Hello,

Our survey group equips its regional teams with their own aerial mapping gear. We want 40 systems a year: an electric fixed-wing mapping drone with its catapult, tracking antenna and laptop. The teams work from field edges and forest tracks. There is no runway, and the aircraft comes down on grass, stubble or gravel.

It must carry our existing cameras. The largest is a block 369 mm long, 178 mm wide and 235 mm high, and weighs 3 kg. It looks straight down through a clear circle of 65 mm in the middle of its underside. It takes 5, 12 and 24 V, up to 130 W in bursts and about 40 W on average. The cameras stand 12 g along the line of flight. We swap between light and heavy ones, so the launch has to respect that limit with any of them.

We need two hours in the air at 60 km/h with the full 3 kg, and live data and control out to 25 km. The antenna should go on a tripod with a 3/8-16 stud.

Set up, the catapult may take 4 m of ground. Two people carry everything from the van, so the whole kit without camera should stay under 50 kg. Between regions it travels by air freight in crates 1.5 m long inside, and no piece may be longer than that.

Worn or broken parts must be replaceable by our own technicians with hand tools. We hope to pay no more than 30,000 euros a system, without cameras.

We understand that you have the usual light-aircraft workshop: machining, welding, sheet work, laminating, forming, printing, routing and an assembly hall, with outside suppliers for castings, mouldings, extrusions, springs and circuit boards.

Could you propose a design?

Kind regards,
Head of field equipment

**Design reasoning**

**What the flight and the camera ask for**

I estimate 15.5 kg for the aircraft without camera, so 18.5 kg loaded. At 60 km/h and a glide ratio of 13, drag is 14 N. That is 233 W of thrust power, or about 390 W from the battery at 60% efficiency. Avionics (20 W) and camera (40 W) bring it to 450 W, or 900 Wh for two hours. A 10S7P pack of 5 Ah cells holds 36 V × 35 Ah = 1,260 Wh.

The wing spans 3.3 m and has about 1.15 m². With a lift coefficient of 1.4, flaps partly down, it stalls at 13.6 m/s. The catapult must therefore deliver about 15 m/s. My other cases are a 4 g gust and a belly landing.

**Cutting the aircraft to fit a 1.5 m crate**

Two half wings would each be 1.65 m long, so the wing has three panels. The centre is 1.15 m wide. Each outer panel is 1.28 m long with its projecting joiner. The fuselage is 1.6 m long and parts behind the payload bay.

Wheels need a smooth strip, so the aircraft lands on its belly. A 1.5 mm skid takes the wear, and a foam pad lies between the belly and the camera container. At 1.5 m/s of sink, stopping in 30 mm takes about 0.9 kN. The V-tail keeps its surfaces high and needs only two servos. The propeller blades fold back.

**Skins for forty aircraft**

Laminated skins would be lighter, but each takes hours of hand work in its mould. The price decides for thermoformed ASA: 0.8 mm on wing and tail, 1.5 mm on the fuselage. Forming needs draft and open shapes, so the shells of wing, tail and fuselage are split. Tape inside closes their long fixed seams, and filled epoxy the trailing edges of the control surfaces. Foam sheets, 6 mm above and 3 mm below, keep the wing skins from buckling.

Most ribs, and the fuselage's frames and trays, are laser-cut plywood. Most of the fuselage's plates locate each other by tenons with 0.1 mm of play. Curved fittings, servo boxes and blocks with inserts are PA12, printed in powder without tooling.

**The wing's load path**

At 4 g each half lifts 363 N, centred about 0.7 m out: 254 N m at the root. A bent 7075 tube, 22 mm with a 4 mm wall, joins the two spars there. Its section modulus of 874 mm³ gives 290 MPa, against roughly 480 MPa yield. Where it ends, the 25 × 22.1 mm carbon spar alone carries about 212 N m, or 355 MPa. That needs a proof load. Two pegs and one M6 bolt hold the wing to the fuselage.

**Fifteen metres per second without hurting the camera**

Elastic cords pull hardest at the start, at about twice the mean. Over a 1.5 m stroke, 15.1 m/s would mean 15 g. I use 2.55 m.

Two 15 mm cords pull 1.84 kN and store an estimated 2.4 kJ. The propeller adds 85 N × 2.55 m = 0.22 kJ. Aircraft and 3.4 kg carriage need ½ × 21.9 × 15.1² = 2.5 kJ. The peak is 1,925 N / 21.9 kg = 9.0 g with the 3 kg camera, and 10.4 g with none.

A horn on the carriage pushes on one steel sleeve recessed in the belly, and hooks over a second. A loop of rope then stops the carriage: ½ × 11.5 kN/m × 0.26² = 390 J, with 3 kN at the end.

The rail is three 1,060 mm lengths of 70 × 80 × 2.5 mm aluminium box. In steel it would weigh 18 kg instead of 6 kg and take the kit over 50 kg. Hard steel strips protect it from the rollers. Plates are laser-cut; pins and axles are turned.

**Cocking by hand**

The full strap roll has a 34 mm radius, so the drum needs 62 N m. A 110 mm crank straight on it would take 570 N. Gears of 12 and 52 teeth bring that to about 150 N with friction, for 74 turns. A load brake lets the cords down again without lifting the pawl. A hook holds the carriage, and a lanyard opens it.

**Torque at every moving surface**

- *Propeller:* climbing at 2 m/s takes about 600 W of thrust power, or 1 kW at the shaft. At 5,000 rpm that is 1.9 N m. The direct-drive motor gives 2 N m continuously and 3 N m at peak, on its own two bearings.
- *Flaps:* about 1.4 N m each at 45° and 60 km/h. Servo and linkage hold 2.4 N m.
- *Ailerons:* about 0.5 N m at 25 m/s, against 1.0 N m.
- *Ruddervators:* about 0.4 N m, against 0.64 N m.
- *Antenna tilt:* a 15 m/s wind puts 20 N on the panel, 72 mm above the axis. With the head's imbalance that makes about 3 N m, against 4 N m.
- *Antenna pan:* the same actuator, with less to hold. Its 60°/s far exceeds the 10°/s of a pass at 100 m.

Ball bearings carry both antenna axes. All these drives are bought, as are radios, battery, tripod, laptop, carbon tubes and track rollers.

**Wires that come apart with the airframe**

The wing's servo leads run behind the spar, with one ten-pin plug at each panel break. A loop over the container lets the wing lift while its plugs are worked. Each pair of servos has its own converter, and the camera has three more, so a camera fault does not reach the controls. Two short hoses join the pitot probe to a sensor on a screwed hatch. The antenna's battery turns with its head, so pan needs no slip ring.

**Building and mending it**

Frames, beams and keel slide together along the fuselage, then nose, flanks and deck are bonded on. The tail is screwed on from the empty bay, and the avionics drawer slides in the same way. Container, belly, centre wing and outer panels follow. On site the rail is joined and staked, the aircraft laid in its cradle, and the cords wound last.

The belly unclips. Two screws release the skid, and every servo lies under a screwed lid.

**Check against the brief**

- Camera block: met. The bay is 374 × 182 × 240 mm, though the wing leads pass only about 1.5 mm above the tallest camera. They run in a braided sleeve from plug to plug, as chafed leads would cost that wing its flap and aileron. Clips that hold the loop up against the wing aren't in the model yet, and must be added so that it can't sag onto the camera.
- Clear view of 65 mm: met straight down, 72 mm. The opening lies about 55 mm below the camera, so a wide-angle lens has to be tried.
- Camera supply of 130 W: met if its split suits the three rails, which give 15 W at 5 V, 36 W at 12 V and 96 W at 24 V.
- 12 g: not shown yet. I calculate 10.4 g at worst, but stiffer cords and the jolt as the hook lets go come on top. The peak must be measured in the bay at the lightest load. If it is too high, the cords get fewer turns, as a lighter aircraft also needs less speed.
- Two hours at 60 km/h with 3 kg: to be tested; they take 900 of 1,260 Wh. An empty pack stops the servos too, so the autopilot heads home once 360 Wh are left. Against 5 m/s of wind, 25 km take 36 minutes and 270 Wh. In stronger wind the team sets the limit higher, which costs flying time. With 4 Ah cells only 108 Wh would be left after two hours, or 14 km in still air, and the bay has no room for a larger pack.
- 25 km link: to be tested, after a link budget at the radiated power that both radio bands allow.
- Tripod stud: met, 3/8-16.
- Catapult within 4 m: met, about 3.5 m.
- Kit under 50 kg: 41 kg estimated, to be weighed.
- Pieces under 1.5 m: met, about 1.3 m at most. The price is that belly and container come out before the tail can be unscrewed.
- Air freight of the batteries: open. Shipped on their own, the aircraft's 1,260 Wh pack and the antenna's 154 Wh pack are dangerous goods (UN 3480), for cargo aircraft only and at most 30% charged. Their suppliers must provide UN 38.3 test summaries.
- Landing on rough ground: to be tested.
- Repair with hand tools: met, in places only by whole units. Skid, servos, propeller, avionics drawer and most catapult parts are held by screws. Bonded skins and running strips need glue, the radios new adhesive pads, and the bearings of antenna, sheave and winch a press. Spare radios therefore come with pads, and whatever else is bonded or pressed comes in a unit that screws or clips hold: wing panels, fins, fuselage sections, the belly with its window, rail lengths with strips, foot plates with bushes, head plates with buffers, trusses with bumpers, and the sheave, antenna base and tilting head with its arms, each complete with its bearings and axles. They cost more than bare parts.
- 30,000 euros: not costed; parts and working hours must be priced for forty systems before release. Formed skins, laser-cut plywood, printed fittings and bought drives serve it.

Two more weak spots: at full load the arresting rope stops the carriage only 15 mm short of the rubber buffer. Without a camera the carriage is faster and runs a few millimetres into it, so a stretched rope must be replaced. The winch turns for light loads have to be worked out so that the rope alone stops it. The exit speed rests on the cords' estimated energy and must be measured.

design.py (build123d, millimetres) builds the pieces and their assembly, and ends with product, the parts list, where each made piece names the folder of its shop programs. Its other words: bodies: what moves as one, the first standing still; joins: how the copies of a body hold; joints: a tree, each at 0 in the pose drawn; stops: copies that meet at the end of a range; loops: pins that close a linkage; couples: gears, screws, belts and cables; followers: pushed along until they touch; springs: their two ends; cables: drawn only; order: each copy with the way it comes from, and how far; show: about six seconds of the product at work; beside: lies by the product; limbs: a latch, tab or flap that bends as part of its piece; yearly: how many are made in a year; spec: the ratings, loads, sizes and flows of such a product; drives: what moves each axis; tools: tool points with their payload; balances: it walks, flies, swims or balances. Part 1 of 6:

FILE: design.py
"""Aircraft and catapult share one frame: x forward along the rail, y to the left wing, z up
zero on the fuselage's back at the wing's trailing edge. RAIL_AT stands that frame on the floor."""
import math
from collections import namedtuple
from functools import cache, wraps

from build123d import *


LEFT, RIGHT = 1, -1
TOP, BOTTOM = 1, -1
RAIL_PITCH, DATUM_HEIGHT = 6.5, 640
BOND = 0.15  # glue line
TIGHT = 0.02  # a bearing's seat is so much smaller than its outer ring
SEAM, BUTT = 0.2, 0.1  # each skin stops so far short of an open seam, and of a glued one
PLY, WEB = 3, 2
PLAY = 0.1  # all round a tenon in its slot
EDGE = 0.3  # cut metal edges that a hand meets are broken so far
SEAM_TAPE, TAPE_GAP = 20, 0.06  # glass tape 0.3 thick is laid wet behind each closed seam

# ---- Wing and fins. In their own frames x is the chord, y the span (s) and z the thickness.
SKIN = 0.8
TRAILING_HALF = 0.9
INSIDE = SKIN + BOND
DIHEDRAL, INCIDENCE, WING_Z = 5, 1, -5
WING_PLAN = dict(span=1656, axis=100, lead=(345, 1.45, 0.52), trail=(114, 2.6, 0.4))  # root offset and fullness of each edge
WING_TOP = ((0, 0), (0, 0.05), (0.15, 0.13), (0.55, 0.115), (1, 0))  # control points, in chords
WING_BOTTOM = ((0, 0), (0, 0.03), (0.1, 0.045), (0.5, 0.012), (1, 0))
FIN_DIHEDRAL, FIN_Z = 23, 4
FIN_PLAN = dict(span=790, axis=-642, lead=(172, 1.6, 0.45), trail=(83, 1.8, 0.36))
FIN_FACE = ((0, 0), (0, 0.8), (0.18, 1.35), (0.55, 1), (1, 0))  # control points, in chords and half thicknesses
FIN_HALF = (13.5, 3.2)  # half thickness at root and tip
FLAP_ROOT, BREAK, FLAP_END, AILERON_END, LENS = 130, 575, 1030, 1435, 1630
FIN_ROOT, FIN_CAP, FIN_WEB_END = 50, 765, 680
END_GAP, HINGE_GAP = 1, 0.6  # to each side of a control's end, and of its hinge line
TAPE_HALF, TAPE = 9, 0.3  # aramid hinge tape under the top skins
NOSE_TAPE, NOSE_FREE = 9, 12  # the tape in a leading edge reaches so far back, and the ribs stop short of it
CORE, CORE_FRONT, CORE_REAR = {TOP: 6, BOTTOM: 3}, 22, 60  # foam under the wing's skins keeps them from buckling
EDGE_BEAD = 10  # filled epoxy bonds the two skins so far in from each control's trailing edge
CONTROL_WEB = 10  # a control's web lies so far behind its hinge
SPAR_X, SPAR_Z, SPAR_D, SPAR_BORE, SPAR_START = 285, 9, 25, 22.1, 20
JOINER_D, JOINER_BORE, JOINER_LENGTH = 22, 18, 400
BRACE_WALL, BRACE_RADIUS, BRACE_LEG = 4, 200, 110
TIP_SPAR_D, TIP_SPAR = 12, ((255, 800, 12), (205, 1440, 6))  # laps the main spar over two ribs
OUTER_WIRE_X = 213
FIN_SPAR_X, FIN_SPAR_D, FIN_SPAR = -546, 10, (12, 483)
BLOCK_HALF, JOINT_RIB = 40, 6
WIRE_X, WIRE_Z, WIRE_ENTRY, WIRE_HOLE, FIN_WIRE_X = 225, 12, 58, 23, -585  # the holes pass a plug
LOCK_X, LOCK_S, LOCK_Z, LOCK_SEAT = 175, 563, (6, 16), 22
LOCK_PIN, PLUG_X = (365, 6), 243
FIN_LOCK_X, FIN_LOCK_S, FIN_LOCK_SEAT = -615, 38, 7
FLAP_PIN = (95, 9)  # couples the inner flap to the outer
WING_BOLT_X, WING_BOLT_SEAT, WING_FOOT, SHIM = 47, 0.4, -12, 2
PEG_Y, PEG_Z, PEG_X, PEG_PLATE = 64, -25, 419, 2
WING_LUG, LUG_HALF, NOSE_BEAM_X = (405, 429, 445), 7, 398  # a peg's lug: its rear, its front in the wing and under it
PITOT_S, PITOT_REACH, PITOT_RINGS, SADDLE, LIGHT = 920, 110, (42, 86), 55, (112, 3)
PITOT_INSIDE, PITOT_PORTS, NIPPLE, HOSE = 30, 65, (2, 6), 3  # its end in the wing, its static ports, a nipple's diameter and length
AIR_HATCH, AIR_FLANGE, AIRSPEED_S, AIRSPEED, BARB_PITCH = (298, 328, 846, 936), 4, 866, (16, 12, 8), 7  # under the right wing: x0, x1, s0, s1
FITTING = (-17, 26, 111)  # orange cap on the trailing edge: from x, to x, from s
PLUG, SERVO_PLUG = (20, 9, 12), (8, 4, 8)  # eight or ten pins, and three pins

# Hinge lines (s, x) to (s, x); gap: of the bottom skin ahead of the hinge; web: the fixed web ahead of it; travel: up, down.
Hinge = namedtuple("Hinge", "foil start end gap web travel")
HINGES = {
    "Flap": Hinge("wing", (FLAP_ROOT, 134), (FLAP_END, 123), 17, 25, (0, 45)),
    "Aileron": Hinge("wing", (FLAP_END, 123), (AILERON_END, 107), 8, 11, (20, 20)),
    "Ruddervator": Hinge("fin", (FIN_ROOT, -645), (FIN_CAP, -645), 7, 11, (25, 25)),
}
# Fixed panels and controls: their foil or hinge, and their ends along the span.
PANELS = {"Centre": ("wing", 0, BREAK - SEAM), "Outer": ("wing", BREAK + SEAM, LENS - SEAM), "Fin": ("fin", FIN_ROOT + SEAM, FIN_CAP - SEAM)}
CONTROLS = {
    "Inner flap": ("Flap", FLAP_ROOT + END_GAP, BREAK - SEAM),
    "Outer flap": ("Flap", BREAK + SEAM, FLAP_END - END_GAP),
    "Aileron": ("Aileron", FLAP_END + END_GAP, AILERON_END - END_GAP),
    "Ruddervator": ("Ruddervator", FIN_ROOT + 2 * END_GAP, FIN_CAP - 2 * END_GAP),
}
# Ribs: foil, span of the inboard face, the hinge whose web they end at, lightening holes along the chord
RIBS = {
    "Mount rib": ("wing", BLOCK_HALF + BOND, None, (110, 150, 190, 345)),
    "Flap root rib": ("wing", FLAP_ROOT - END_GAP - PLY, None, (75, 110, 190, 335, 380)),
    "Mid rib": ("wing", 350, "Flap", (190, 330, 372)),
    "Flap rib": ("wing", 800, "Flap", (185, 325)),
    "Aileron rib": ("wing", FLAP_END, "Aileron", (185,)),
    "Tip rib": ("wing", AILERON_END + END_GAP, None, (130, 170)),
    "Fin rib": ("fin", 195, "Ruddervator", (-610, -515)),
    "Fin outer rib": ("fin", 290, "Ruddervator", (-590,)),
}
# The bays between the wing's ribs: panel, the hinge whose web lies behind, and the ends along the span
WING_BAYS = {
    "Root": ("Centre", None, RIBS["Mount rib"][1] + PLY, RIBS["Flap root rib"][1]),
    "Inner": ("Centre", "Flap", RIBS["Flap root rib"][1] + PLY, RIBS["Mid rib"][1]),
    "Middle": ("Centre", "Flap", RIBS["Mid rib"][1] + PLY, BREAK - JOINT_RIB),
    "Flap": ("Outer", "Flap", BREAK + JOINT_RIB, RIBS["Flap rib"][1]),
    "Probe": ("Outer", "Flap", RIBS["Flap rib"][1] + PLY, RIBS["Aileron rib"][1]),
    "Aileron": ("Outer", "Aileron", RIBS["Aileron rib"][1] + PLY, RIBS["Tip rib"][1]),
}
FIN_CORE = (RIBS["Fin outer rib"][1] + PLY + BOND, FIN_CAP - 12)  # foam fills each fin from its outer rib to the tip's tenon
NOSE_TAPES = {"Centre": (4, BREAK - JOINT_RIB - 1), "Outer": (BREAK + JOINT_RIB + 1, LENS - 40), "Fin": (FIN_ROOT + JOINT_RIB + 1, FIN_CAP - 40)}
# Servo linkages. out: the face that the rod lies on; axis, horn, hood: (x, z) from the hinge line; box, patch: x0, x1, s0, s1.
Linkage = namedtuple("Linkage", "control s out case axis arm swing horn rod box patch hood")
MINI_SERVO, THIN_SERVO = (35.5, 32.5, 15), (30, 35.5, 10)  # length, depth, thickness
LINKAGES = {
    "Flap": Linkage("Outer flap", 634, BOTTOM, MINI_SERVO, (66, -24), 24, -41, (-16, -40), 45, (165, 255, 602, 700), (66, 106, 615, 655), ((124, -37), (86, -53.5), (37, -53.5))),
    "Aileron": Linkage("Aileron", 1152, TOP, MINI_SERVO, (36, -7), 16, 0, (-8, 16), 25, (135, 193, 1086, 1172), (66, 102, 1135, 1172), ((73, 8), (46, 16), (15, 20))),
    "Ruddervator": Linkage("Ruddervator", 272, TOP, THIN_SERVO, (52, -7), 13, 0, (-6, 16), 40, (-612, -556, 203, 288), (-682, -658, 254, 290), ((87, 2), (63, 13), (33, 16))),
}
FLAP_BOX_TAB = (141, 612, 650)
SERVO_FACE, SERVO_NOSE, SERVO_LUG = 4, 9, 3.5  # case from the rod's plane; axis from the case's end; lug hole from the case
LID, LID_PAD, LID_SCREW_IN, CORNER = 1.2, 2, 4, 3

# ---- Fuselage. Rows: x, half width, top, bottom, height of the widest line, fullness above and below it.
HULL = (
    (-720, 8, -1, -12, -6, 0.7, 0.6),
    (-560, 38, 2, -78, -36, 0.86, 0.74),
    (-370, 73, 2, -166, -88, 0.93, 0.82),
    (-162, 101, -2, -250, -139, 0.95, 0.86),
    (0, 110, -7.5, -298, -159, 0.96, 0.88),
    (150, 113, -9, -324, -168, 0.96, 0.88),
    (280, 114, -9, -333, -171, 0.96, 0.88),
    (400, 112, -7, -322, -162, 0.96, 0.87),
    (525, 104, -8, -291, -146, 0.92, 0.82),
    (630, 91, -19, -256, -133, 0.84, 0.74),
    (730, 70, -41, -210, -120, 0.72, 0.64),
    (822, 40, -70, -150, -110, 0.56, 0.56),
)
SHELL, LEAN = 1.5, 0.022  # wall; draft at the crests
IN_HULL = SHELL + BOND
BELLY_PLAY = 0.6  # the belly comes off, and laps the nose's spigot without bearing on it
STERN, TAIL_SEAM, PANEL_REAR, NOSE_SEAM, COWL_SEAM, NOSE_END = -690, -162, -135, 525, 630, 822
PANEL_RISE = 3  # of the long side panel's edge above the widest line
BELLY_SEAM = ((-175, -191), (-60, -221), (40, -238), (200, -248), (330, -243), (400, -227), (460, -189), (535, -151))
TAB_X, TAB_LENGTH = (-128, 41, 212, 358, 492), 36
OPENING_HALF, OPENING_REAR, HATCH = 78, 4, (448, 660)
SEAL, SEAL_X, SEAL_SPARE = 8, (-4, 438), 0.4  # foam between the wing and the opening's rim, cut higher than the gap by that share
SKID_X, SKID, LENS_D, SKID_SCREW_X = 245, 1.5, 80, (70, 420)
SKID_ENDS, SKID_RISE, SKID_TOP = (40, 520), 60, -258  # from the side the skid's edge is half an oval, cut level just under the tabs
SKID_SEAT = SKID + 2 * BOND  # of its washers; the skid is formed a little over size
PANE, PANE_Z, BEZEL, BEZEL_TOP, BEZEL_RAMP = 3, -330.5, (72, 96, 104), -324.5, 27  # the belly's window; its bezel's aperture, plug and flange
COWL_Z, VENT, INLET, NOSE_LINE = -155, (760, -173), (-161, 20), (-151, -139)
COWL_SCREW, HATCH_SCREW_X = (638, -128), (460, 612)
HATCH_SEAL, POST_TENON, POST_TENON_Z = (75, 86, 1.5, 0.4), 10, (-23, -29)  # the seal: from y, to y, thickness, squeeze
LAMP_AT, RANGER_X, RANGER_Z, BLISTER = (682, 42), 641, -238, (36, 27, 3)
SWITCH_AT, SWITCH_HOLE = (-70, -28), 12.2  # the arming switch is on the left shoulder behind the wing, 0.7 m behind the folded blades' tips
SPIGOT_X, SPIGOT_Y, SPIGOT_D = (FIN_WIRE_X, -515), 11, 10  # hollow pegs of the tail saddle
FRAME = 4
CONE_MID_X, CONE_FRAME_X, TAIL_FRAME_X, BAY_REAR_X, BAY_FRONT_X, NOSE_FRAME_X = -474, -165.85, -161.8, 4, 449, 584
TAIL_PEG, TAIL_SCREW_X, TAIL_SCREW_Y, SEAM_COVER = (62, -205), (-183, -146), -8, (12, 1.1)
CONE_TAPES = {TOP: (-505, -195), BOTTOM: (-620, -170)}
TAIL_BOLTS = [(side * y, z) for y, z in ((34, -222), (62, -34)) for side in (LEFT, RIGHT)]  # draw the two joint frames together
LONGERON_D, LONGERON_Y, LONGERON_Z = 8, 97.5, (-90, -205)
SIDE_WIRE, WIRE_NOTCH = (99, -156), 24  # the notch also passes the tape behind the side seam
BAY, BAY_X, BAY_Z, BAY_WALL = (374, 182, 240), 58, -270, 2  # payload bay, inside
CRASH_PAD, RUNNER, RUNNER_Y = (310, 120, 20), 10, 48.5  # the pad in plan; square carbon tubes under the container
FLOOR_Z = BAY_Z - PLY
BAY_LUG, BAY_LUG_Y, LUG_TENON, BAY_TAB_Y = 14, 58, (12, 4, 12), (20, 69)  # the tenon: width, from z, to z
FRAME_NUT = (9, 16, 8)  # spigot, flange and its length
# Two steel sleeves between two plates in the keel take the catapult's horn. All lie above the belly's line, in a slot
LUG_PINS, SLEEVE_D, LUG_GAP, LUG_PLATE, LUG_REAR, LUG_DEPTH, SLOT_FRONT, KEEL_Z = ((-115, -256), (-8, -284)), 12, 11, 3, -134, 32, 19, -188
KEEL_Y = LUG_GAP / 2 + LUG_PLATE
WING_BEAM_Y, WING_BEAM_Z, NUT_BLOCK, BEAM_NOSE_Z = 28, (-44, -18), (39, 55, 36, -40), -34  # the block: from x, to x, half width, underside
# The avionics are a drawer that slides out through the bay's rear frame: its window (half width, bottom, top), its front, its screws
DRAWER, DRAWER_FRONT, DRAWER_SCREWS = (72, -146, -54), (90, -150, -48), ((82, -120), (-82, -120))
DRAWER_X, TRAY_Z, TRAY_HALF, SHELF_Z, SHELF_HALF = BAY_REAR_X + FRAME, -110, 70, -72, (26, 16)
TAIL_PLUG_Z = SHELF_Z - PLUG[1] / 2
DRAWER_SOCKETS = {"left wing": (52, -70), "right wing": (-52, -70), "payload": (0, -126), "payload data": (0, -83)}
PILOT_BOARD, PILOT_X, BOBBIN = (84, 64), -46, 8
POWER_BOARD, POWER_X, POWER_SCREW_X, POST = (82, 116), 496, 9, 10  # all four screws lie over the belly
SUPPLY_BOARD, SUPPLY_X = (124, 96), -93
BOARD, BOARD_HOLE_IN = 1.6, 4
# Each board's sockets: the middle of the mouth on the board's edge, and the way it faces
POWER_PORTS = {"battery": (41, -15, 0), "motor": (41, 15, 0), "autopilot": (-14, 58, 90), "throttle": (28, 58, 90), "supply": (-14, -58, 270), "range": (21, -58, 270), "arming": (35, -58, 270)}
SUPPLY_PORTS = {"payload": (62, 0, 0), "left wing": (-8, -48, 270), "feed": (34, -48, 270), "right wing": (-8, 48, 90), "tail": (34, 48, 90)}
PILOT_PORTS = {"left wing": (24, 32, 90), "position": (7.5, 32, 90), "payload": (-9.5, 32, 90), "radio": (-24, 32, 90), "command": (-42, 12, 180), "tail": (-42, -12, 180),
               "modem": (-22, -32, 270), "power": (-2.5, -32, 270), "right wing": (20, -32, 270)}
TRACKER_PORTS = {"battery": (42, 12, 0), "pan": (42, -12, 0), "head": (-14, -32, 270)}
BATTERY, BATTERY_X, BATTERY_Z, BATTERY_WALL_Y, HANDLE = (116, 148, 158), 467, -205, 76, (94, 16, 24)  # 10S7P of 21700 cells
POWER_PLUG, BOARD_SOCKET, BATTERY_PLUG, BATTERY_PAD_Y = (22, 11), 27, (-22, -36), (48, 72)
SOCKET_PINS = (10.9, 24.6, 3.6)  # of an XT90 board socket: pitch, depth from its mouth, hole
GROMMET, POWER_LEAD, THIN_LEAD = (40, -250, -216), 5.5, 2.5  # half width, bottom, top
POWER_LEAD_Z, THIN_LEADS = BATTERY_Z - FRAME - POST - BOARD - POWER_PLUG[1] / 2, {"throttle": (-31, -238), "range": (24, -241)}
THRUST_Z, FIREWALL_X, FIREWALL, BEAM_Y, BEAM_Z = -110, 745, 6, 33, (-150, -78)
RADIO_X, RADIO_Y, GNSS_X, ESC_X = -132, 51, -122, 690
AERIALS, AERIAL = {"radio": (-25, 86), "command": (-65, 86), "modem": (-45, -86)}, (9, 100)
# Tenons of the inner structure: the plate's place and thickness, and where they lie along its edge
Tenons = namedtuple("Tenons", "upright at thick spans")
TENONS = {
    "keel rear": Tenons(True, KEEL_Y, FRAME, ((-230, -200),)),
    "keel front": Tenons(True, KEEL_Y, FRAME, ((-250, -206),)),
    "keel deck": Tenons(False, KEEL_Z, FRAME, ((26, 50),)),
    "wing beam": Tenons(True, WING_BEAM_Y, FRAME, ((-40, -22),)),
    "tray": Tenons(False, TRAY_Z, PLY, ((30, 54),)),
    "shelf rear": Tenons(False, SHELF_Z, PLY, ((14, SHELF_HALF[0]),)),
    "shelf front": Tenons(False, SHELF_Z, PLY, ((3, 13),)),
    "battery tray": Tenons(False, BATTERY_Z - FRAME, FRAME, ((48, 68),)),
    "battery wall": Tenons(True, BATTERY_WALL_Y, PLY, ((-140, -105),)),
    "beam rear": Tenons(True, BEAM_Y, PLY, ((-172, -150), (-92, -66))),
    "beam front": Tenons(True, BEAM_Y, PLY, ((-126, -98),)),
    "controller shelf": Tenons(False, BEAM_Z[0], PLY, ((4, 16),)),
}
FINGER, FINGER_X, FINGER_Z = 28, (110, 245, 380), (-220, -110)  # the container's joints
MOUNT, MOUNT_BOLT, MOTOR_PCD, MOTOR_D = 4, 27, 30, 58
PROP_X, PROP_R, PROP_PITCH, YOKE, BLADE_PIN, SHAFT_END = 838, 264, 330, (104, 16, 14), 44, 858
BLADE_ROOT, BLADE_FOLD = 6.5, {LEFT: 70.8, RIGHT: 72.2}  # the bolts lie outside the nose, so the blades fold back along it
BLADE_SLOT = (BLADE_PIN - BLADE_ROOT - 0.05, 4.05, 2.2)  # from the shaft, half width, corner
SPINNER = (824, 882, 39)  # from x, to x, radius

# ---- Catapult. Two 15 mm elastic cords, wound to 80 % stretch, pull 1.84 kN and give the carriage 2.4 kJ over 2.55 m:
# with the motor running, 18.5 kg leave at 15.1 m/s, 1.12 times the stall speed, after 9 g at most. A loop of climbing rope then stops the carriage short of the buffer.
RAIL, RAIL_WALL, RAIL_TOP, RAIL_REAR, RAIL_LENGTH, RAIL_COUNT = (70, 80), 2.5, -432, -20, 1060, 3
RAIL_MID, RAIL_HALF, RAIL_FRONT = RAIL_TOP - RAIL[1] / 2, RAIL[0] / 2, RAIL_REAR + RAIL_COUNT * RAIL_LENGTH
TRACK = (10, 1)  # hard steel strips along the rail's four edges, which the rollers run on
TRACK_Z = (RAIL_TOP + TRACK[1], RAIL_TOP - RAIL[1] - TRACK[1])
RAIL_HOLES = ((15, -22), (15, 22), (30, 0), (45, -22), (45, 22))  # from a section's end and its middle line
PLATE, FISHPLATE = 6, (240, 74)
SOLE, SOLE_WALL, SOLE_X, SOLE_BOLTS, FOOT_CLEAR = (78, 40), 3, (-164, -87), ((37, 30), (68, 30)), 2  # a box section on the ground; the foot plates stand just clear of it
STAKE, STAKE_X, GROUND_PEG, PEG_EYE = (20, 600, 24), 17, (10, 300, 16), 32  # diameter, length, head
STAKE_PLACE, PEG_PLACES, CRANK_PLACE = (1150, 400), ((1250, 300), (1250, 340)), (1250, 560)
ON_SOLE = [(x, (FOOT_CLEAR - DATUM_HEIGHT) / math.cos(math.radians(RAIL_PITCH)) - x * math.tan(math.radians(RAIL_PITCH))) for x in SOLE_X]
FOOT_OUTLINE = ((36, -399), (-20, -399), (-24, -435), (-88, -497), (-145, -558), *ON_SOLE, (-76, -600), (36, -505))
GUARD_OUTLINE, GUARD_WALL = (*FOOT_OUTLINE[2:4], (-119, -530), (-125.5, -589), (-71, -595), (-24, -556)), 2.5  # closes the foot, and leaves the stake's head free
SPOUT, SPOUT_HALF, FAIRLEAD_HALF = ((-42, -458), (-101, -455), (-103, -469), (-92, -499), (-70, -499)), 7, 5  # leads the lanyard out of the foot's back
ANCHOR, FAIRLEAD, ANCHOR_D = (-6, -528), (-32, -454), 12
# The arresting rope is one loop that lies straight under the rail, round the anchor pin and both lower axles; a shock cord from the buffer keeps it taut.
# The front axle picks up its bight after 2.54 m. The two strands (11.5 kN/m) take the carriage's 390 J in 260 mm, with 3 kN at most
ROPE_D, BIGHT_X, ROPE_SLEEVE, ROPE_GUIDE, SHOCK_CORD_D, SHOCK_CORD_Z = 8, 2745, (14, 0.9), (7, -546, 6), 4, -526  # the guide: half width, floor, wall
# The winch winds 2.74 m of strap on itself, up to 62 N m. Through 12 : 52 teeth that is 74 turns of the crank, with 150 N on its grip at the end.
# The pinion's shaft is 159 above the ground, so the grip's middle passes 49 above it, and outside the cradle
WINCH, JOURNAL_D, BARREL_D, FLANGE_D, FLANGES, DRUM_COLLAR, DRUM_HOLLOW = (-60, -525), 18, 28, 78, (3, 6), 24, (12, 24)
STRAP, STRAP_ROOM, STRAP_LENGTH, DEAD_TURNS, STRAP_SCREW = (25, 1), 27, 2740, 3, (5, 12, 15)  # the screw: size, thread and depth of its hole
ROLL_R = math.sqrt((BARREL_D / 2 + DEAD_TURNS * STRAP[1]) ** 2 + STRAP_LENGTH * STRAP[1] / math.pi)
MODULE, PINION_TEETH, WHEEL_TEETH, SHIFT, BACKLASH, WHEEL_WIDTH, PINION_WIDTH = 1.5, 12, 52, 0.4, 0.06, 12, 13
PINION_ANGLE, PINION_JOURNAL, PINION_BODY, PINION_END, CRANK_HEX, HEX_PLAY = 76, 14, 15.2, 63, (12, 20), 0.1
CRANK, CRANK_ARM, CRANK_SOCKET, CRANK_GRIP = 110, (28, 8), (18, 14.5, 88), (28, 90, 8)  # radius; width and thickness; diameter, bore and length; diameter, length and thread
BUSH, BUSH_FLANGE, END_PLAY, RUNNING = 1, 4, 0.3, 0.04  # flanged plain bearings to ISO 3547: wall, and width of the flange
TEETH, TOOTH_R, PAWL_ANGLE, PAWL_LIFT, PAWL_PLACE = 24, (32, 36), 250, 9, (52, 208)  # the pawl's pin: distance from the drum, and angle
LINING, BRAKE_THREAD, BRAKE_PILOT = (56, 2), 12, 4  # the winch's load brake
WINCH_Y = RAIL_HALF - BUSH - END_PLAY
BRAKE_Y = WINCH_Y - WHEEL_WIDTH
RATCHET_Y = BRAKE_Y - LINING[1] - PLATE
STRAP_Y = RATCHET_Y - LINING[1] - FLANGES[1] - STRAP_ROOM / 2
PAWL_SPRING = (1, 18, 4, 24)  # wire, coil, its length, legs
LATCH_PIVOT, LATCH_SWING, LATCH_FLOOR, SAFETY_PIN, LANYARD_EYE = (18, -414), 17, -425, (-14, -405.5), (-26, -405.5)
LATCH_SPRING, SPRING_FLOOR, LATCH_COIL = (-3, 18), -429, (1, 10, 7, 28)  # its place and fitted length; its pocket; wire, outside, active coils and free length, for 17 to 28 N
LATCH_BOLT, LATCH_ROLLER, UNDERCUT, OVERTRAVEL = 10, (19, 16), 5, 1.5
CHEEK, CHEEK_Y, AXLE_X, AXLE_D, AXLE_SPIGOT, ROLLER, GUIDE_D = 4, 42, (57, 205), 12, 9, (30, 12), 38
ROLLER_Y = RAIL_HALF - ROLLER[1]
RAIL_PLAY = 0.6  # under and beside the rail, for the extrusion's tolerance
AXLE_Z = (TRACK_Z[0] + ROLLER[0] / 2 + 0.05, TRACK_Z[1] - ROLLER[0] / 2 - RAIL_PLAY)
CHEEK_OUTLINE = ((37, -540), (226, -540), (226, -405), (184, -358), (156, -358), (140, -408), (75, -408), (66, -356), (37, -356))
CHEEK_EYE = (6, (45, -463))  # diameter and place of the small hole at its rear edge
CHEEK_WINDOWS = (((56, -442), (100, -466), (56, -494)), ((96, -436), (166, -436), (132, -455)), ((154, -470), (192, -446), (192, -492)), ((92, -506), (131, -484), (166, -506)))
STRIKER, STRIKER_SCREWS = (226, 240), ((218, -442), (218, -503))
TRUSS, TRUSS_Y, TRUSS_RODS = 4, 108, ((52, -371), (170, -373))
TRUSS_OUTLINE = ((-136, -238), (306, -300), (302, -320), (238, -314), (204, -377), (174, -393), (120, -378), (48, -392), (5, -392), (-112, -290))
TRUSS_WINDOWS = (((-92, -265), (-22, -277), (-31, -331)), ((8, -296), (44, -306), (101, -355), (14, -367), (-6, -346)), ((88, -296), (212, -314), (190, -358), (160, -360)))
CROSS_D, REAR_BAR = 18, (-98, -284)
CROSS_BARS = (*TRUSS_RODS, REAR_BAR)
# The launch horn, between the trusses. At 9 g its heel pushes with 1.6 kN and lifts with 1.9 kN, and its hook holds down with 2 kN
HORN, SLIT, HORN_BACK = 10, 4.5, ((10, -304), (52, -319), (177, -358))
HORN_BELLY = ((163, -388), (110, -380), (30, -380), (0, -376), (-92, -342), (-126, -306), (-133, -262))
HORN_BORE, HORN_SEAT = CROSS_D + 0.1, CROSS_D + 0.5  # reamed for the outer cross bars; left as cut for the middle one
HORN_HOLES = ((-28, -333, 30), (16, -342, 30), (98, -357, 20))
DETENT_ROOT, DETENT, DETENT_BUMP, DETENT_RAMPS = -80, (7, 4.5), 1.9, (45, 8)  # a tapered spring finger: it holds about 130 N against the propeller's 85, at a strain under 0.3 %
BAR, BAR_HEIGHT, PAD = ((-152, -231), (300, -308)), 30, 10
# The skid lies in a saddle between the trusses, under the aircraft's centre of gravity and its crash pad
CRADLE_X, CRADLE_OUTLINE, CRADLE_TENON, LINER = (254, 278), ((TRUSS_Y, -300), (TRUSS_Y, -326), (30, -364)), (258, 274, -309.5, -302.5), (94, 2)  # the liner: half width, and thickness
CRADLE_POCKET, CRADLE_WEB = ((0, -343), (68, -334), (68, -340), (29, -359)), 5  # pockets in both faces leave an I-beam
STAY_D, STAY_TOP, STAY_FOOT, STAY_SCREW_Y = 7, (96, -322), (25, 46, 6), 31  # down to the striker; its foot: from y, to y, thickness
HEAD_OUTLINE = ((3095, -418), (3170, -410), (3228, -416), (3245, -440), (3245, -505), (3190, -548), (3122, -548), (3095, -520))
SHEAVE_AT, SHEAVE_R, SHEAVE_D, SHEAVE_WIDTH, CORD_Y, CORD_D = (3201, -455), 32, 76, 52, ROLLER_Y / 2, 15
CORD_STRETCHED, SHEAVE_BEARING = 11, (12, 28, 8)
CORD_END = (ROLLER_Y - 0.1, 20, 58, CORD_D)  # width of the eye, barrel, length, cord
BUFFER, BUFFER_COUNT, BUFFER_HOLE = 20, 2, 15
STROKE = HEAD_OUTLINE[0][0] - BUFFER * BUFFER_COUNT - STRIKER[1]
LEG_TOP, LEG_SPLAY, LEG_D, LEG_SOCKET, LEG_BOLT, LEG_END, LEG_BLOCK_BOLTS = (3160, -525), 30, 30, (38, 92), 76, 490, ((3132, -528), (3182, -528))
LANYARD_PATH = ((-165, 165), (-235, 125), (-294, 185), (-295, 420), (-210, 540), (-235, 680), (-325, 870), (-322, 1000), (-375, 1030), (-385, 940), (-335, 872))
LEG_RAKE, LOWER_LEG, LOWER_LEG_D = 6.5, 300, 25
FOOT_FLOOR, FOOT_BOLT, FOOT_BOSS = 2, 13, 16.5  # above the ball's middle: the tube's end, and the cross bolt; half the width over its bosses

# ---- Tracking antenna. Its frame stands on the tripod's plate and looks along -y.
TRACKER_PLACE, TRACKER_PAN, TRACKER_TILT = (-280, 1520, 1078), 2, 10
TRIPOD_FEET = ((-830, 1820), (-500, 730), (200, 1940))
HUB, HUB_NECK, SPINDLE_D, SPINDLE_TOP, PAN_BEARING_Z, PAN_PIN_Z = (84, 16), (50, 27), 25, 74, (36, 53), 68
TRACKER_BATTERY, TRACKER_BATTERY_X, TRACKER_SWITCH_Z, CHARGE_AT = (80, 70, 58), 102, 70, (20, 90)
BASE, BASE_Z, HOUSING_BOLT, BRIDGE_BOLT, BRIDGE_Z = (344, 130, 6), 28, 30, 48, 76
ACTUATOR, ACTUATOR_BOLT, ACTUATOR_SHAFT, DRIVE_PIN = (40, 36), 15, 8, 3
TILT_Z, ARM_X, ARM_R, ARM_SCREWS, CAP = 205, (150, 172), 55, (-40, 0, 40), 22
COVER, GUSSET, TRACKER_BOARD_X, BREATHER_AT = (298, 96, 118), (36, 6), -102, (-88, -12)
HEAD_BOX, HEAD_WALL, TRUNNION_D, TRUNNION_END, TRUNNION_BOLT, TILT_PIN_X = (149, 60, 52), 10, 15, 125, 14, 131
PANEL, PANEL_RISE_Z, PANEL_PLATE, RADOME, DOME = 345, 72, 2, (26, 2), (150, 20)
CAP_SCREWS, CAP_SEAT, RADOME_SCREW, YAGI_BOLTS = ((0, -42), (0, 42)), 4, 161, (118, 158)
PANEL_SCREWS = tuple((x, z) for x in (-100, 100) for z in (-45, 45))
YAGI_AT, YAGI_LENGTH, YAGI_ELEMENTS = (155, 365), 470, ((15, 86), (135, 70), (190, 68), (250, 66), (315, 65), (385, 64), (455, 62))
LAPTOP, LAPTOP_PLACE, LAPTOP_TURN, LAPTOP_LEAN = (450, 310, 30), (-1215, 1470, 0), -16, 15  # a 17 inch machine


# ======== Shapes that the pieces are built from
def block(x0, x1, y0, y1, z0, z1):
    (x0, x1), (y0, y1), (z0, z1) = sorted((x0, x1)), sorted((y0, y1)), sorted((z0, z1))
    return Solid.make_box(x1 - x0, y1 - y0, z1 - z0, Plane(origin=(x0, y0, z0)))


def rod(a, b, d, d_end=None):
    """A cylinder or cone from a to b."""
    run = Vector(b) - Vector(a)
    at = Plane(origin=a, z_dir=run)
    return Solid.make_cone(d / 2, d_end / 2, run.length, at) if d_end else Solid.make_cylinder(d / 2, run.length, at)


def figure(points, r=0):
    """A flat polygon that faces up, with corners of radius r."""
    turn = sum(a[0] * b[1] - b[0] * a[1] for a, b in zip(points, (*points[1:], points[0])))
    face = Face(Wire.make_polygon([(*p, 0) for p in (points if turn > 0 else points[::-1])]))
    return face.fillet_2d(r, face.vertices()) if r else face


def window(x0, x1, y0, y1, r=CORNER, grow=0):
    return figure([(x0 - grow, y0 - grow), (x1 + grow, y0 - grow), (x1 + grow, y1 + grow), (x0 - grow, y1 + grow)], r and r + grow)


def disc(x, y, d):
    return Face(Wire.make_circle(d / 2, Plane(origin=(x, y, 0))))


def prism(face, z0, z1):
    return Solid.extrude(face.moved(Location((0, 0, z0))), (0, 0, z1 - z0))


def across(face, y0, y1):
    """A side view (x, z), drawn out from y0 to y1."""
    return Solid.extrude(face.moved(upright(y0)), (0, y1 - y0, 0))


def closed(*curves):
    """A wire through curves and corners in turn, with straight lines between them."""
    ends = [(c @ 0, c @ 1) if isinstance(c, Edge) else (Vector(c), Vector(c)) for c in curves]
    edges = []
    for curve, (_, a), (b, _) in zip(curves, ends, ends[1:] + ends[:1]):
        edges += [curve] * isinstance(curve, Edge) + ([Edge.make_line(a, b)] if (a - b).length > 1e-6 else [])
    return Wire(edges)


def steps(a, b, count):
    return [a + (b - a) * k / (count - 1) for k in range(count)]


def bezier(poles, t):
    while len(poles) > 1:
        poles = [(a[0] + (b[0] - a[0]) * t, a[1] + (b[1] - a[1]) * t) for a, b in zip(poles, poles[1:])]
    return poles[0]


def meet(poles, index, value, reach=1.0):
    """Where along a curve, which runs one way in that coordinate, the coordinate has the value."""
    low, high, way = 0.0, reach, poles[-1][index] > poles[0][index]
    for _ in range(40):
        t = (low + high) / 2
        low, high = (t, high) if (bezier(poles, t)[index] < value) == way else (low, t)
    return t


def cut(*solids):
    add(solids, mode=Mode.SUBTRACT)


def holes(d, *points):
    """Round holes in the open sketch."""
    add([disc(x, y, d) for x, y in points], mode=Mode.SUBTRACT)


def turned(*profile):
    """A round body about Z from its (radius, z) outline."""
    return Solid.revolve(Face(Wire.make_polygon([(r, 0, z) for r, z in profile])), 360, Axis.Z)


def handed(make):
    """The piece is drawn for the left side; side=RIGHT gives its mirror image."""
    left = cache(make)

    @cache
    @wraps(make)
    def either(*names, side=LEFT):
        if side == LEFT:
            return left(*names)
        with BuildPart() as right:
            mirror(left(*names), about=Plane.XZ)
        return right.part

    return either


# ======== Places
def aim(at, way, x=None):
    return Location(Plane(origin=at, z_dir=way, x_dir=x))


def upright(y):
    """For a plate drawn in side view, with its far face at y."""
    return aim((0, y, 0), (0, -1, 0), (1, 0, 0))


def athwart(x):
    """For a plate drawn in end view, with its rear face at x."""
    return aim((x, 0, 0), (1, 0, 0), (0, 1, 0))


def point(place, *p):
    return (place * Location(Vector(*p))).position


def direction(place, *p):
    return point(place, *p) - place.position


def opposite(place, flat=None):
    """The same place on the right side; flat: the thickness of a piece that is turned over for it."""
    other = lambda v: Vector(v.X, -v.Y, v.Z)
    way = other(direction(place, 0, 0, 1))
    return aim(other(point(place, 0, 0, flat or 0)), way if flat is None else -way, other(direction(place, 1, 0, 0)))


def both(*places, flat=None):
    return [p for place in places for p in (place, opposite(place, flat))]


RAIL_AT = Pos(0, 0, DATUM_HEIGHT) * Rot(0, -RAIL_PITCH, 0)
CENTRE_AT = Pos(0, 0, WING_Z) * Rot(0, -INCIDENCE, 0)
WING_AT = CENTRE_AT * Rot(DIHEDRAL, 0, 0)
FIN_AT = Pos(0, 0, FIN_Z) * Rot(FIN_DIHEDRAL, 0, 0)


# ======== The outer shape of wing and fins
class Foil:
    """A surface of elliptical plan. inset is the depth under its outside."""

    PULL = ((1, 0), (1, 1.45), (0.22, 0.76), (0, 1.1), (0, 1))  # how an inset moves each control point

    def __init__(self, at, span, axis, lead, trail, top, bottom, half=None):
        self.at, self.span, self.axis, self.lead, self.trail, self.half = at, span, axis, lead, trail, half
        self.faces = {TOP: top, BOTTOM: bottom}

    def edges(self, s):
        """x of the leading and the trailing edge."""
        reach = lambda root, p, q: root * (1 - (max(s, 0) / self.span) ** p) ** q
        return self.axis + reach(*self.lead), self.axis - reach(*self.trail)

    def poles(self, s, face, inset=0):
        front, rear = self.edges(s)
        depth = self.half[0] + (self.half[1] - self.half[0]) * s / self.span if self.half else front - rear
        depth *= min(1, (front - rear) / 60) if self.half else 1
        return [(front - u * (front - rear) - inset * a, face * (v * depth + TRAILING_HALF * (u == 1) - inset * b)) for (u, v), (a, b) in zip(self.faces[face], self.PULL)]

    def height(self, x, s, face, inset=0):
        poles = self.poles(s, face, inset)
        return bezier(poles, meet(poles, 0, x, 1.25))[1]

    def curve(self, s, face, inset=0, way=1):
        return Edge.make_bezier(*[(x, s, z) for x, z in self.poles(s, face, inset)[::way]])

    def stations(self, s0, s1, count):
        """Sections crowd toward the tip."""
        return [self.span * math.sin(a) for a in steps(math.asin(s0 / self.span), math.asin(s1 / self.span), count)]

    def body(self, s0, s1, inset=0, count=3):
        return Solid.make_loft([closed(self.curve(s, TOP, inset), self.curve(s, BOTTOM, inset, -1)) for s in self.stations(s0, s1, count)])

    def room(self, s0, s1):
        """What a cap leaves free: it is bonded to the top skin, and clears the bottom one."""
        return Solid.make_loft([closed(self.curve(s, TOP, -BOND), self.curve(s, BOTTOM, -4 * BOND, -1)) for s in self.stations(s0, s1, 3)])

    def skin(self, s0, s1, face):
        def from_seam(s, inset, way):
            (nose, _), *rest = self.poles(s, face, inset)
            return Edge.make_bezier(*[(x, s, z) for x, z in [(nose, face * BUTT), *rest][::way]])

        return Solid.make_loft([closed(from_seam(s, 0, 1), from_seam(s, SKIN, -1)) for s in self.stations(s0, s1, 13)])

    def nose_tape(self, s0, s1):
        """A strip folded into the leading edge, over the inside of both skins."""
        def from_nose(s, face, inset, way):
            poles = self.poles(s, face, SKIN + TAPE_GAP + inset)
            t = meet(poles, 0, self.edges(s)[0] - NOSE_TAPE)
            return Edge.make_bezier(*[(x, s, z) for x, z in [bezier(poles[:k + 1], t) for k in range(len(poles))][::way]])

        return Solid.make_loft([closed(from_nose(s, TOP, 0, -1), from_nose(s, BOTTOM, 0, 1), from_nose(s, BOTTOM, TAPE, -1), from_nose(s, TOP, TAPE, 1)) for s in self.stations(s0, s1, 13)])

    def patch(self, chord, s0, s1, one, other, count=3, points=5):
        """What lies between two layers (face, inset) or (face, inset, lift), over the stretch chord(s)."""
        layer = lambda s, xs, face, inset, lift=0: Edge.make_spline([(x, s, self.height(x, s, face, inset) + lift) for x in xs], parameters=list(range(points)))
        return Solid.make_loft([closed(layer(s, xs := steps(*chord(s), points), *one), layer(s, xs[::-1], *other)) for s in self.stations(s0, s1, count)])

    def inlay(self, outline, one, other):
        """The same over a flat outline."""
        box = outline.bounding_box()
        return self.patch(lambda s: (box.min.X - 2, box.max.X + 2), box.min.Y - 2, box.max.Y + 2, one, other).intersect(prism(outline, -90, 90)).solid()

    def section(self, s, rear, front=None, inset=INSIDE):
        """The room inside the skins as a flat face (x, z), from rear to front or to the leading edge."""
        curves = []
        for face in (TOP, BOTTOM):
            poles = self.poles(s, face, inset)
            ts = steps(0 if front is None else meet(poles, 0, front), meet(poles, 0, rear), 13)[::face]
            curves.append(Edge.make_spline([(*bezier(poles, t), 0) for t in ts], parameters=list(range(13))))
        return Face(closed(*curves))


WING = Foil(WING_AT, **WING_PLAN, top=WING_TOP, bottom=WING_BOTTOM)
FIN = Foil(FIN_AT, **FIN_PLAN, top=FIN_FACE, bottom=FIN_FACE, half=FIN_HALF)
FOILS = {"wing": WING, "fin": FIN}


def hinge_x(name, s):
    (s0, x0), (s1, x1) = HINGES[name].start, HINGES[name].end
    return x0 + (x1 - x0) * (s - s0) / (s1 - s0)


@cache
def hinge_frame(name):
    """In the foil's frame: on the hinge line in the rod's plane, y along the line."""
    hinge, foil, link = HINGES[name], FOILS[HINGES[name].foil], LINKAGES[name]
    near, far = (hinge.start[0] + (hinge.end[0] - hinge.start[0]) * f for f in (0.15, 0.85))
    a, b = (Vector(hinge_x(name, s), s, foil.height(hinge_x(name, s), s, TOP, SKIN / 2)) for s in (near, far))
    x = (b - a).cross(Vector(0, 0, 1))
    return aim(a + (b - a) * ((link.s - near) / (far - near)), x.cross(b - a), x)


# ======== The outer shape of the fuselage
HULL_LINES = [Edge.make_spline([row[k:k + 3] for row in HULL], parameters=[row[0] for row in HULL]).geom_adaptor() for k in (1, 4)]
BELLY_LINE = Edge.make_spline([(x, z, 0) for x, z in BELLY_SEAM], parameters=[x for x, _ in BELLY_SEAM]).geom_adaptor()


def hull_row(x):
    return [v for line in HULL_LINES for v in line.Value(x).Coord()]


def belly_seam(x):
    return BELLY_LINE.Value(x).Y()


def quarter(x, face, inset=0):
    """Control points (y, z) of the section at x, from its widest line to the crest."""
    row, ahead = hull_row(x), hull_row(x + 1)
    under = lambda k: inset * math.hypot(1, ahead[k] - row[k])
    k = 1 if face == TOP else 2
    half, mid, full, high = row[0], row[3], row[3 + k], row[k] - row[3]
    outside = ((half, mid), (half - LEAN * full * abs(high), mid + full * high), (full * half, mid + high - face * LEAN * full * half), (0, mid + high))
    return [(y - a * under(0), z - face * b * under(k)) for (y, z), (a, b) in zip(outside, ((1, 0), (1, 0.55), (0.55, 1), (0, 1)))]


def hull_z(x, y, face, inset=0):
    poles = quarter(x, face, inset)
    return bezier(poles, meet(poles, 0, abs(y)))[1]


def hull_y(x, z, inset=0):
    poles = quarter(x, TOP if z > hull_row(x)[3] else BOTTOM, inset)
    return bezier(poles, meet(poles, 1, z))[0]


def on_back(x, y, inset=0):
    """A place on the fuselage's top, z out of it."""
    z = lambda x, y: hull_z(x, y, TOP, inset)
    return aim((x, y, z(x, y)), (z(x - 0.5, y) - z(x + 0.5, y), z(x, y - 0.5) - z(x, y + 0.5), 1))


def on_flank(x, z, inset=0, slope=0):
    """A place on the fuselage's left side, z out of it, x forward and rising by slope."""
    y = lambda x, z: hull_y(x, z, inset)
    dx, dz = y(x + 0.5, z) - y(x - 0.5, z), y(x, z + 0.5) - y(x, z - 0.5)
    return aim((x, y(x, z), z), (-dx, 1, -dz), (1, dx + dz * slope, slope))


ROUND = ((LEFT, TOP, 1), (RIGHT, TOP, -1), (RIGHT, BOTTOM, 1), (LEFT, BOTTOM, -1))  # side, face, way
FLANK, BACK, KEELSON = ROUND[3:] + ROUND[:1], ROUND[:2], ROUND[2:]


def hull_curves(x, inset, quarters, way=1):
    return [Edge.make_bezier(*[(x, side * y, z) for y, z in quarter(x, face, inset)[::turn * way]]) for side, face, turn in quarters[::way]]


def hull_stations(x0, x1):
    return steps(x0, x1, max(3, round((x1 - x0) / 45) + 1))


@cache
def hull_body(x0, x1, inset=0):
    return Solid.make_loft([closed(*hull_curves(x, inset, ROUND)) for x in hull_stations(x0, x1)])


def hull_skin(x0, x1, quarters, outer=0, inner=SHELL):
    return Solid.make_loft([closed(*hull_curves(x, outer, quarters), *hull_curves(x, inner, quarters, -1)) for x in hull_stations(x0, x1)])


def hull_section(x):
    """The outline (y, z) of a frame whose rear face is at x: the smaller of its two faces."""
    corners = []
    for side, face, turn in ROUND:
        pairs = zip(quarter(x, face, IN_HULL), quarter(x + FRAME, face, IN_HULL))
        poles = [(min(a[0], b[0]), face * min(face * a[1], face * b[1])) for a, b in pairs]
        poles[0] = (poles[0][0], hull_row(x)[3])
        corners.append(Edge.make_bezier(*[(side * y, z, 0) for y, z in poles[::turn]]))
    return Face(closed(*corners))


def side_view(height, x0, x1, to):
    """The side view (x, z) between a curved line and the level to."""
    return Face(closed(Edge.make_spline([(x, height(x), 0) for x in steps(x0, x1, 25)]), (x1, to, 0), (x0, to, 0)))


def panel_edge(x):
    return hull_row(x)[3] + PANEL_RISE


# ======== Wing and fins
def box_outline(name, face, grow=0):
    """A servo box seen from one face; the flap's has a tab on top."""
    x0, x1, s0, s1 = LINKAGES[name].box
    if (name, face) != ("Flap", TOP):
        return window(x0, x1, s0, s1, grow=grow)
    rear, t0, t1 = FLAP_BOX_TAB
    x0, x1, s0, s1, rear, t0, t1 = x0 - grow, x1 + grow, s0 - grow, s1 + grow, rear - grow, t0 - grow, t1 + grow
    return figure([(x0, s0), (x1, s0), (x1, s1), (x0, s1), (x0, t1), (rear, t1), (rear, t0), (x0, t0)], CORNER)


def lug_window(spare=0):
    """So long that the skin slips over the nose of a peg's lug."""
    rear, front, tip = WING_LUG
    return window(rear - (tip - front), front, PEG_Y - LUG_HALF - 0.5, PEG_Y + LUG_HALF - 0.5, 2, 1.5 + spare)

def skin_cuts(panel, face, hatch=False):
    """What is routed out of a fixed skin, in plan; hatch: with the opening for the airspeed sensor."""
    edge = lambda name, s: (hinge_x(name, s) + (HINGE_GAP if face == TOP else HINGES[name].gap), s)
    relief = lambda *line: figure([*line, (line[0][0] - 200, line[-1][1]), (line[0][0] - 200, line[0][1])])
    if panel == "Fin":
        return [relief(edge("Ruddervator", FIN_ROOT - 9), edge("Ruddervator", FIN_CAP + 9)), box_outline("Ruddervator", face, SEAM)]
    if panel == "Outer":
        step = [edge("Flap", FLAP_END)] + [edge("Aileron", FLAP_END)] * (face == BOTTOM)
        nose = WING.edges(PITOT_S)[0]
        cuts = [relief(edge("Flap", BREAK - 9), *step, edge("Aileron", AILERON_END + END_GAP)), box_outline("Flap", face, SEAM), box_outline("Aileron", face, SEAM), window(nose - 7, nose + 9, PITOT_S - 4, PITOT_S + 4, 2)]
        return cuts + [window(*AIR_HATCH, grow=SEAM)] * hatch
    cuts = [relief(edge("Flap", FLAP_ROOT - END_GAP), edge("Flap", BREAK + 9))]
    if face == TOP:
        return cuts + [disc(WING_BOLT_X, 1, 13), disc(LOCK_X, LOCK_S, 9)]
    return cuts + [disc(WING_BOLT_X, 0, 18), lug_window(), disc(WIRE_X, WIRE_ENTRY, WIRE_HOLE)]


@handed
def make_skin(panel, face, hatch=False):
    kind, s0, s1 = PANELS[panel]
    with BuildPart() as skin:
        add(FOILS[kind].skin(s0 - 6 * (panel == "Centre"), s1, face))
        if panel == "Centre":  # mitred to meet the other half
            split(bisect_by=Plane(origin=(0, 0.1, 0), z_dir=direction(Rot(-DIHEDRAL, 0, 0), 0, 1, 0)))
        cut(*[prism(outline, -60, 60) for outline in skin_cuts(panel, face, hatch)])
    return skin.part


def control_chord(control, face):
    """From the trailing edge to the front edge of a control's skin."""
    name = CONTROLS[control][0]
    return lambda s: (FOILS[HINGES[name].foil].edges(s)[1], hinge_x(name, s) - (HINGE_GAP if face == TOP else 2))


def control_cuts(control):
    return [window(*link.patch, grow=SEAM) for link in LINKAGES.values() if link.control == control]


@handed
def make_control_skin(control, face):
    name, s0, s1 = CONTROLS[control]
    with BuildPart() as skin:
        add(FOILS[HINGES[name].foil].patch(control_chord(control, face), s0, s1, (face, 0), (face, SKIN), 11 if name == "Ruddervator" else 5))
        for outline in control_cuts(control):
            cut(prism(outline, -60, 60))
    return skin.part


@handed
def make_hinge_tape(control):
    name, s0, s1 = CONTROLS[control]
    chord = lambda s: (hinge_x(name, s) - TAPE_HALF, hinge_x(name, s) + TAPE_HALF)
    with BuildPart() as tape:
        add(FOILS[HINGES[name].foil].patch(chord, s0 + 8, FIN_WEB_END if name == "Ruddervator" else s1 - 8, (TOP, SKIN + 0.02), (TOP, SKIN + TAPE), 6))
    return tape.part


@handed
def make_nose_tape(panel):
    """Closes the torsion box"""
    with BuildPart() as tape:
        add(FOILS[PANELS[panel][0]].nose_tape(*NOSE_TAPES[panel]))
        if panel == "Outer":
            nose = WING.edges(PITOT_S)[0]
            cut(rod((nose - 20, PITOT_S, 0.5), (nose + 9, PITOT_S, 0.5), 7))
    return tape.part


@handed
def make_edge_bead(control):
    """Bonds a control's top skin to its bottom skin along the trailing edge, and so closes its torsion box"""
    name, s0, s1 = CONTROLS[control]
    foil = FOILS[HINGES[name].foil]
    chord = lambda s: (foil.edges(s)[1] + 1, foil.edges(s)[1] + EDGE_BEAD)
    with BuildPart() as bead:
        add(foil.patch(chord, s0 + 0.5, s1 - 0.5, (TOP, SKIN + TAPE_GAP), (BOTTOM, SKIN + TAPE_GAP), 11, 3))
    return bead.part


def fin_core_chord(s):
    return hinge_x("Ruddervator", s) + HINGES["Ruddervator"].web + WEB + BOND, FIN.edges(s)[0] - NOSE_FREE


@handed
def make_fin_core():
    """Half of a fin's foam core, which keeps both skins from buckling; the spar is bedded in its groove. Each fin has one of either hand"""
    seat, end = FIN_SPAR_D + 0.1, (FIN_SPAR_X, FIN_SPAR[1], 0)
    with BuildPart() as core:
        add(FIN.patch(fin_core_chord, *FIN_CORE, (TOP, INSIDE), (BOTTOM, INSIDE), 15, 11))
        split(bisect_by=Plane.XY)
        cut(rod((FIN_SPAR_X, 0, 0), end, seat).fuse(Solid.make_sphere(seat / 2, Plane(origin=end, z_dir=(0, 1, 0), x_dir=(0, 0, -1)), angle1=0)))
    return core.part


@handed
def make_core(bay, face, hatch=False):
    """Stock foam sheet, cut with a knife and bonded to the skin between two ribs"""
    panel, hinge, s0, s1 = WING_BAYS[bay]
    chord = lambda s: (hinge_x(hinge, s) + HINGES[hinge].web + WEB + 1, WING.edges(s)[0] - CORE_FRONT) if hinge else (CORE_REAR, NOSE_BEAM_X - 1)
    notches = [window(0, x1 + 1, a - 1, b + 1, 0) for _, x1, a, b in (LINKAGES["Flap"].box, LINKAGES["Aileron"].box, (0, LOCK_X + 14, LOCK_S - 13, BREAK)) if s0 < a < s1]
    notches += [window(AIR_HATCH[0], 500, *AIR_HATCH[2:], grow=AIR_FLANGE + 1)] * hatch
    with BuildPart() as core:
        add(WING.patch(chord, s0 + 1, s1 - 1, (face, INSIDE), (face, INSIDE, -face * CORE[face]), 5, 17))
        for outline in notches + [disc(WIRE_X, WIRE_ENTRY, WIRE_HOLE + 1), lug_window(1)] * (s0 < WIRE_ENTRY and face == BOTTOM):
            cut(prism(outline, -60, 60))
        if face == TOP and bay in ("Probe", "Aileron"):
            cut(rod((SPAR_X, BREAK, SPAR_Z), (SPAR_X, FLAP_END + PLY, SPAR_Z), SPAR_D + 0.6), rod(*TIP_SPAR, TIP_SPAR_D + 0.6))
    return core.part


def lighten(foil, s, xs, rim):
    for x in xs:
        top, bottom = foil.height(x, s, TOP, INSIDE), foil.height(x, s, BOTTOM, INSIDE)
        holes(round(top - bottom - 2 * rim), (x, (top + bottom) / 2))


def tip_spar_at(s):
    (x0, s0, z0), (x1, s1, z1) = TIP_SPAR
    f = (s - s0) / (s1 - s0)
    return x0 + (x1 - x0) * f, z0 + (z1 - z0) * f


@cache
def make_rib(name):
    kind, s, hinge, lightening = RIBS[name]
    foil = FOILS[kind]
    rear = hinge_x(hinge, s) + HINGES[hinge].web + (0 if name == "Aileron rib" else WEB + 0.1) if hinge else foil.edges(s)[1] + 22
    with BuildPart() as rib:
        with BuildSketch():
            add(foil.section(s + PLY, rear, NOSE_BEAM_X - BOND if name == "Mount rib" else foil.edges(s + PLY)[0] - NOSE_FREE))
            lighten(foil, s, lightening, 5 if kind == "wing" else 3.5)
            if kind == "fin":
                holes(FIN_SPAR_D + 0.2, (FIN_SPAR_X, 0))
                if s < LINKAGES["Ruddervator"].s:
                    holes(8, (FIN_WIRE_X, 0))
            elif s <= FLAP_END:
                holes(SPAR_D + 0.2, (SPAR_X, SPAR_Z))
                holes(WIRE_HOLE if s < BREAK else 16, (WIRE_X if s < BREAK else OUTER_WIRE_X, WIRE_Z))
            if kind == "wing" and s > BREAK:
                holes(TIP_SPAR_D + 0.35, tip_spar_at(s + PLY / 2))
        extrude(amount=PLY)
    return rib.part


def rib_place(name):
    return FOILS[RIBS[name][0]].at * upright(RIBS[name][1] + PLY)


def control_rib_span(control, end):
    name, s0, s1 = CONTROLS[control]
    return s0 if end == "root" else 400 if name == "Ruddervator" else s1 - PLY


@cache
def make_control_rib(control, end):
    name, s = CONTROLS[control][0], control_rib_span(control, end)
    foil = FOILS[HINGES[name].foil]
    with BuildPart() as rib:
        with BuildSketch():
            add(foil.section(s + PLY, foil.edges(s)[1] + 20, hinge_x(name, s + PLY) - CONTROL_WEB - WEB - 0.05))
            if (control, end) in (("Inner flap", "end"), ("Outer flap", "root")):
                holes(4.05 if end == "root" else 4.2, FLAP_PIN)
        extrude(amount=PLY)
    return rib.part


def control_rib_place(control, end):
    return FOILS[HINGES[CONTROLS[control][0]].foil].at * upright(control_rib_span(control, end) + PLY)


def web_line(hinge, s0, s1, ahead):
    return HINGES[hinge].foil, (hinge_x(hinge, s0) + ahead, s0), (hinge_x(hinge, s1) + ahead, s1)


# Webs: foil, and the two ends (x, s) of their rear face.
WEBS = {
    "Centre rear spar": web_line("Flap", FLAP_ROOT - END_GAP + BOND, BREAK - JOINT_RIB - 2 * BOND, HINGES["Flap"].web),
    "Flap rear spar": web_line("Flap", BREAK + JOINT_RIB + 2 * BOND, FLAP_END - BOND, HINGES["Flap"].web),
    "Aileron rear spar": web_line("Aileron", FLAP_END + PLY + BOND, AILERON_END + END_GAP - BOND, HINGES["Aileron"].web),
    "Fin rear spar": web_line("Ruddervator", FIN_ROOT + JOINT_RIB + 2 * BOND, FIN_WEB_END, HINGES["Ruddervator"].web),
    **{f"{control} web": web_line(name, s0, FIN_WEB_END if name == "Ruddervator" else s1 - 0.1, -CONTROL_WEB - WEB) for control, (name, s0, s1) in CONTROLS.items()},
}


@cache
def make_web(name):
    kind, (x0, s0), (x1, s1) = WEBS[name]
    foil, length = FOILS[kind], math.hypot(x1 - x0, s1 - s0)
    reach = lambda f, face: face * min(face * foil.height(x0 + (x1 - x0) * f + dx, s0 + (s1 - s0) * f, face, INSIDE) for dx in (0, WEB))
    with BuildPart() as web:
        with BuildSketch():
            add(figure([(length * f, reach(f, face)) for face in (BOTTOM, TOP) for f in steps(0, 1, 7)[::-face]]))
        extrude(amount=WEB)
    return web.part


def web_place(name):
    kind, (x0, s0), (x1, s1) = WEBS[name]
    return FOILS[kind].at * aim((x0, s0, 0), (s1 - s0, x0 - x1, 0), (x1 - x0, s1 - s0, 0))


def centre_filling(rear, front, half=BLOCK_HALF):
    """The left half of the room inside the wing's centre."""
    return across(WING.section(half, rear, front), -8, half).moved(WING_AT).split(Plane.XZ, Keep.BOTTOM)


@cache
def make_spar_block():
    """Hangs the fuselage on the spar. A beam in the wing's nose carries the two pegs, as far apart as the fuselage's opening allows."""
    (rear, front, tip), low, high, beam = WING_LUG, PEG_Z - LUG_HALF, PEG_Z + LUG_HALF, PEG_Y + LUG_HALF + 3
    lug = figure([(rear, 6), (rear, high), (PEG_X - 4, low), (tip, low), (tip, high), (front + 6, high), (front, high + 6), (front, 6)])
    with BuildPart() as part:
        add([centre_filling(SPAR_X - 32, NOSE_BEAM_X + 2), centre_filling(NOSE_BEAM_X, WING.edges(beam)[0] - NOSE_FREE, beam), across(lug, PEG_Y - LUG_HALF, PEG_Y + LUG_HALF)])
        cut(*[s.moved(WING_AT) for s in (rod((SPAR_X, -9, SPAR_Z), (SPAR_X, 50, SPAR_Z), SPAR_D + 0.2), across(window(312, 390, -5, 22, 8), -9, 50))])
        cut(prism(window(306, NOSE_BEAM_X - 4, 6, BLOCK_HALF - 10, 5), -40, 60))
        cut(block(SPAR_X - JOINER_D / 2 - 0.3, SPAR_X + JOINER_D / 2 + 0.3, -1, 50, -40, SPAR_Z).moved(CENTRE_AT), rod((PEG_X, PEG_Y, PEG_Z), (PEG_X + 40, PEG_Y, PEG_Z), 6.1))
        mirror(about=Plane.XZ)
    return part.part


@cache
def make_bolt_block():
    """Takes the wing bolt, and stands on the breakaway shim."""
    with BuildPart() as part:
        add(centre_filling(WING_BOLT_X - 22, WING_BOLT_X + 22))
        mirror(about=Plane.XZ)
        add(rod((WING_BOLT_X, 0, WING_FOOT), (WING_BOLT_X, 0, 0), 16))
        cut(rod((WING_BOLT_X, 0, WING_BOLT_SEAT), (WING_BOLT_X, 0, 30), 12.4), rod((WING_BOLT_X, 0, -30), (WING_BOLT_X, 0, 30), 6.6))
    return part.part


@cache
def make_shim():
    with BuildPart() as part:
        with BuildSketch():
            SlotOverall(30, 18, rotation=90)
            holes(6.6, (0, 0))
        extrude(amount=SHIM)
    return part.part


@cache
def make_brace():
    """The bent tube that joins the two spar tubes at the dihedral."""
    turn = math.radians(DIHEDRAL)
    tangent = BRACE_RADIUS * math.tan(turn)
    out = lambda side, r: (0, side * r * math.cos(turn), r * math.sin(turn))
    with BuildPart() as part:
        with BuildLine():
            Line(out(RIGHT, tangent + BRACE_LEG), out(RIGHT, tangent))
            ThreePointArc(out(RIGHT, tangent), (0, 0, BRACE_RADIUS / math.cos(turn) - BRACE_RADIUS), out(LEFT, tangent))
            Line(out(LEFT, tangent), out(LEFT, tangent + BRACE_LEG))
        with BuildSketch(Plane(origin=out(RIGHT, tangent + BRACE_LEG), z_dir=out(RIGHT, -1))):
            Circle(JOINER_D / 2)
            Circle(JOINER_D / 2 - BRACE_WALL, mode=Mode.SUBTRACT)
        sweep()
    return part.part


def plug_outline(x, y, size=PLUG):
    return window(x - size[0] / 2, x + size[0] / 2, y - size[1] / 2, y + size[1] / 2, 0, PLAY)
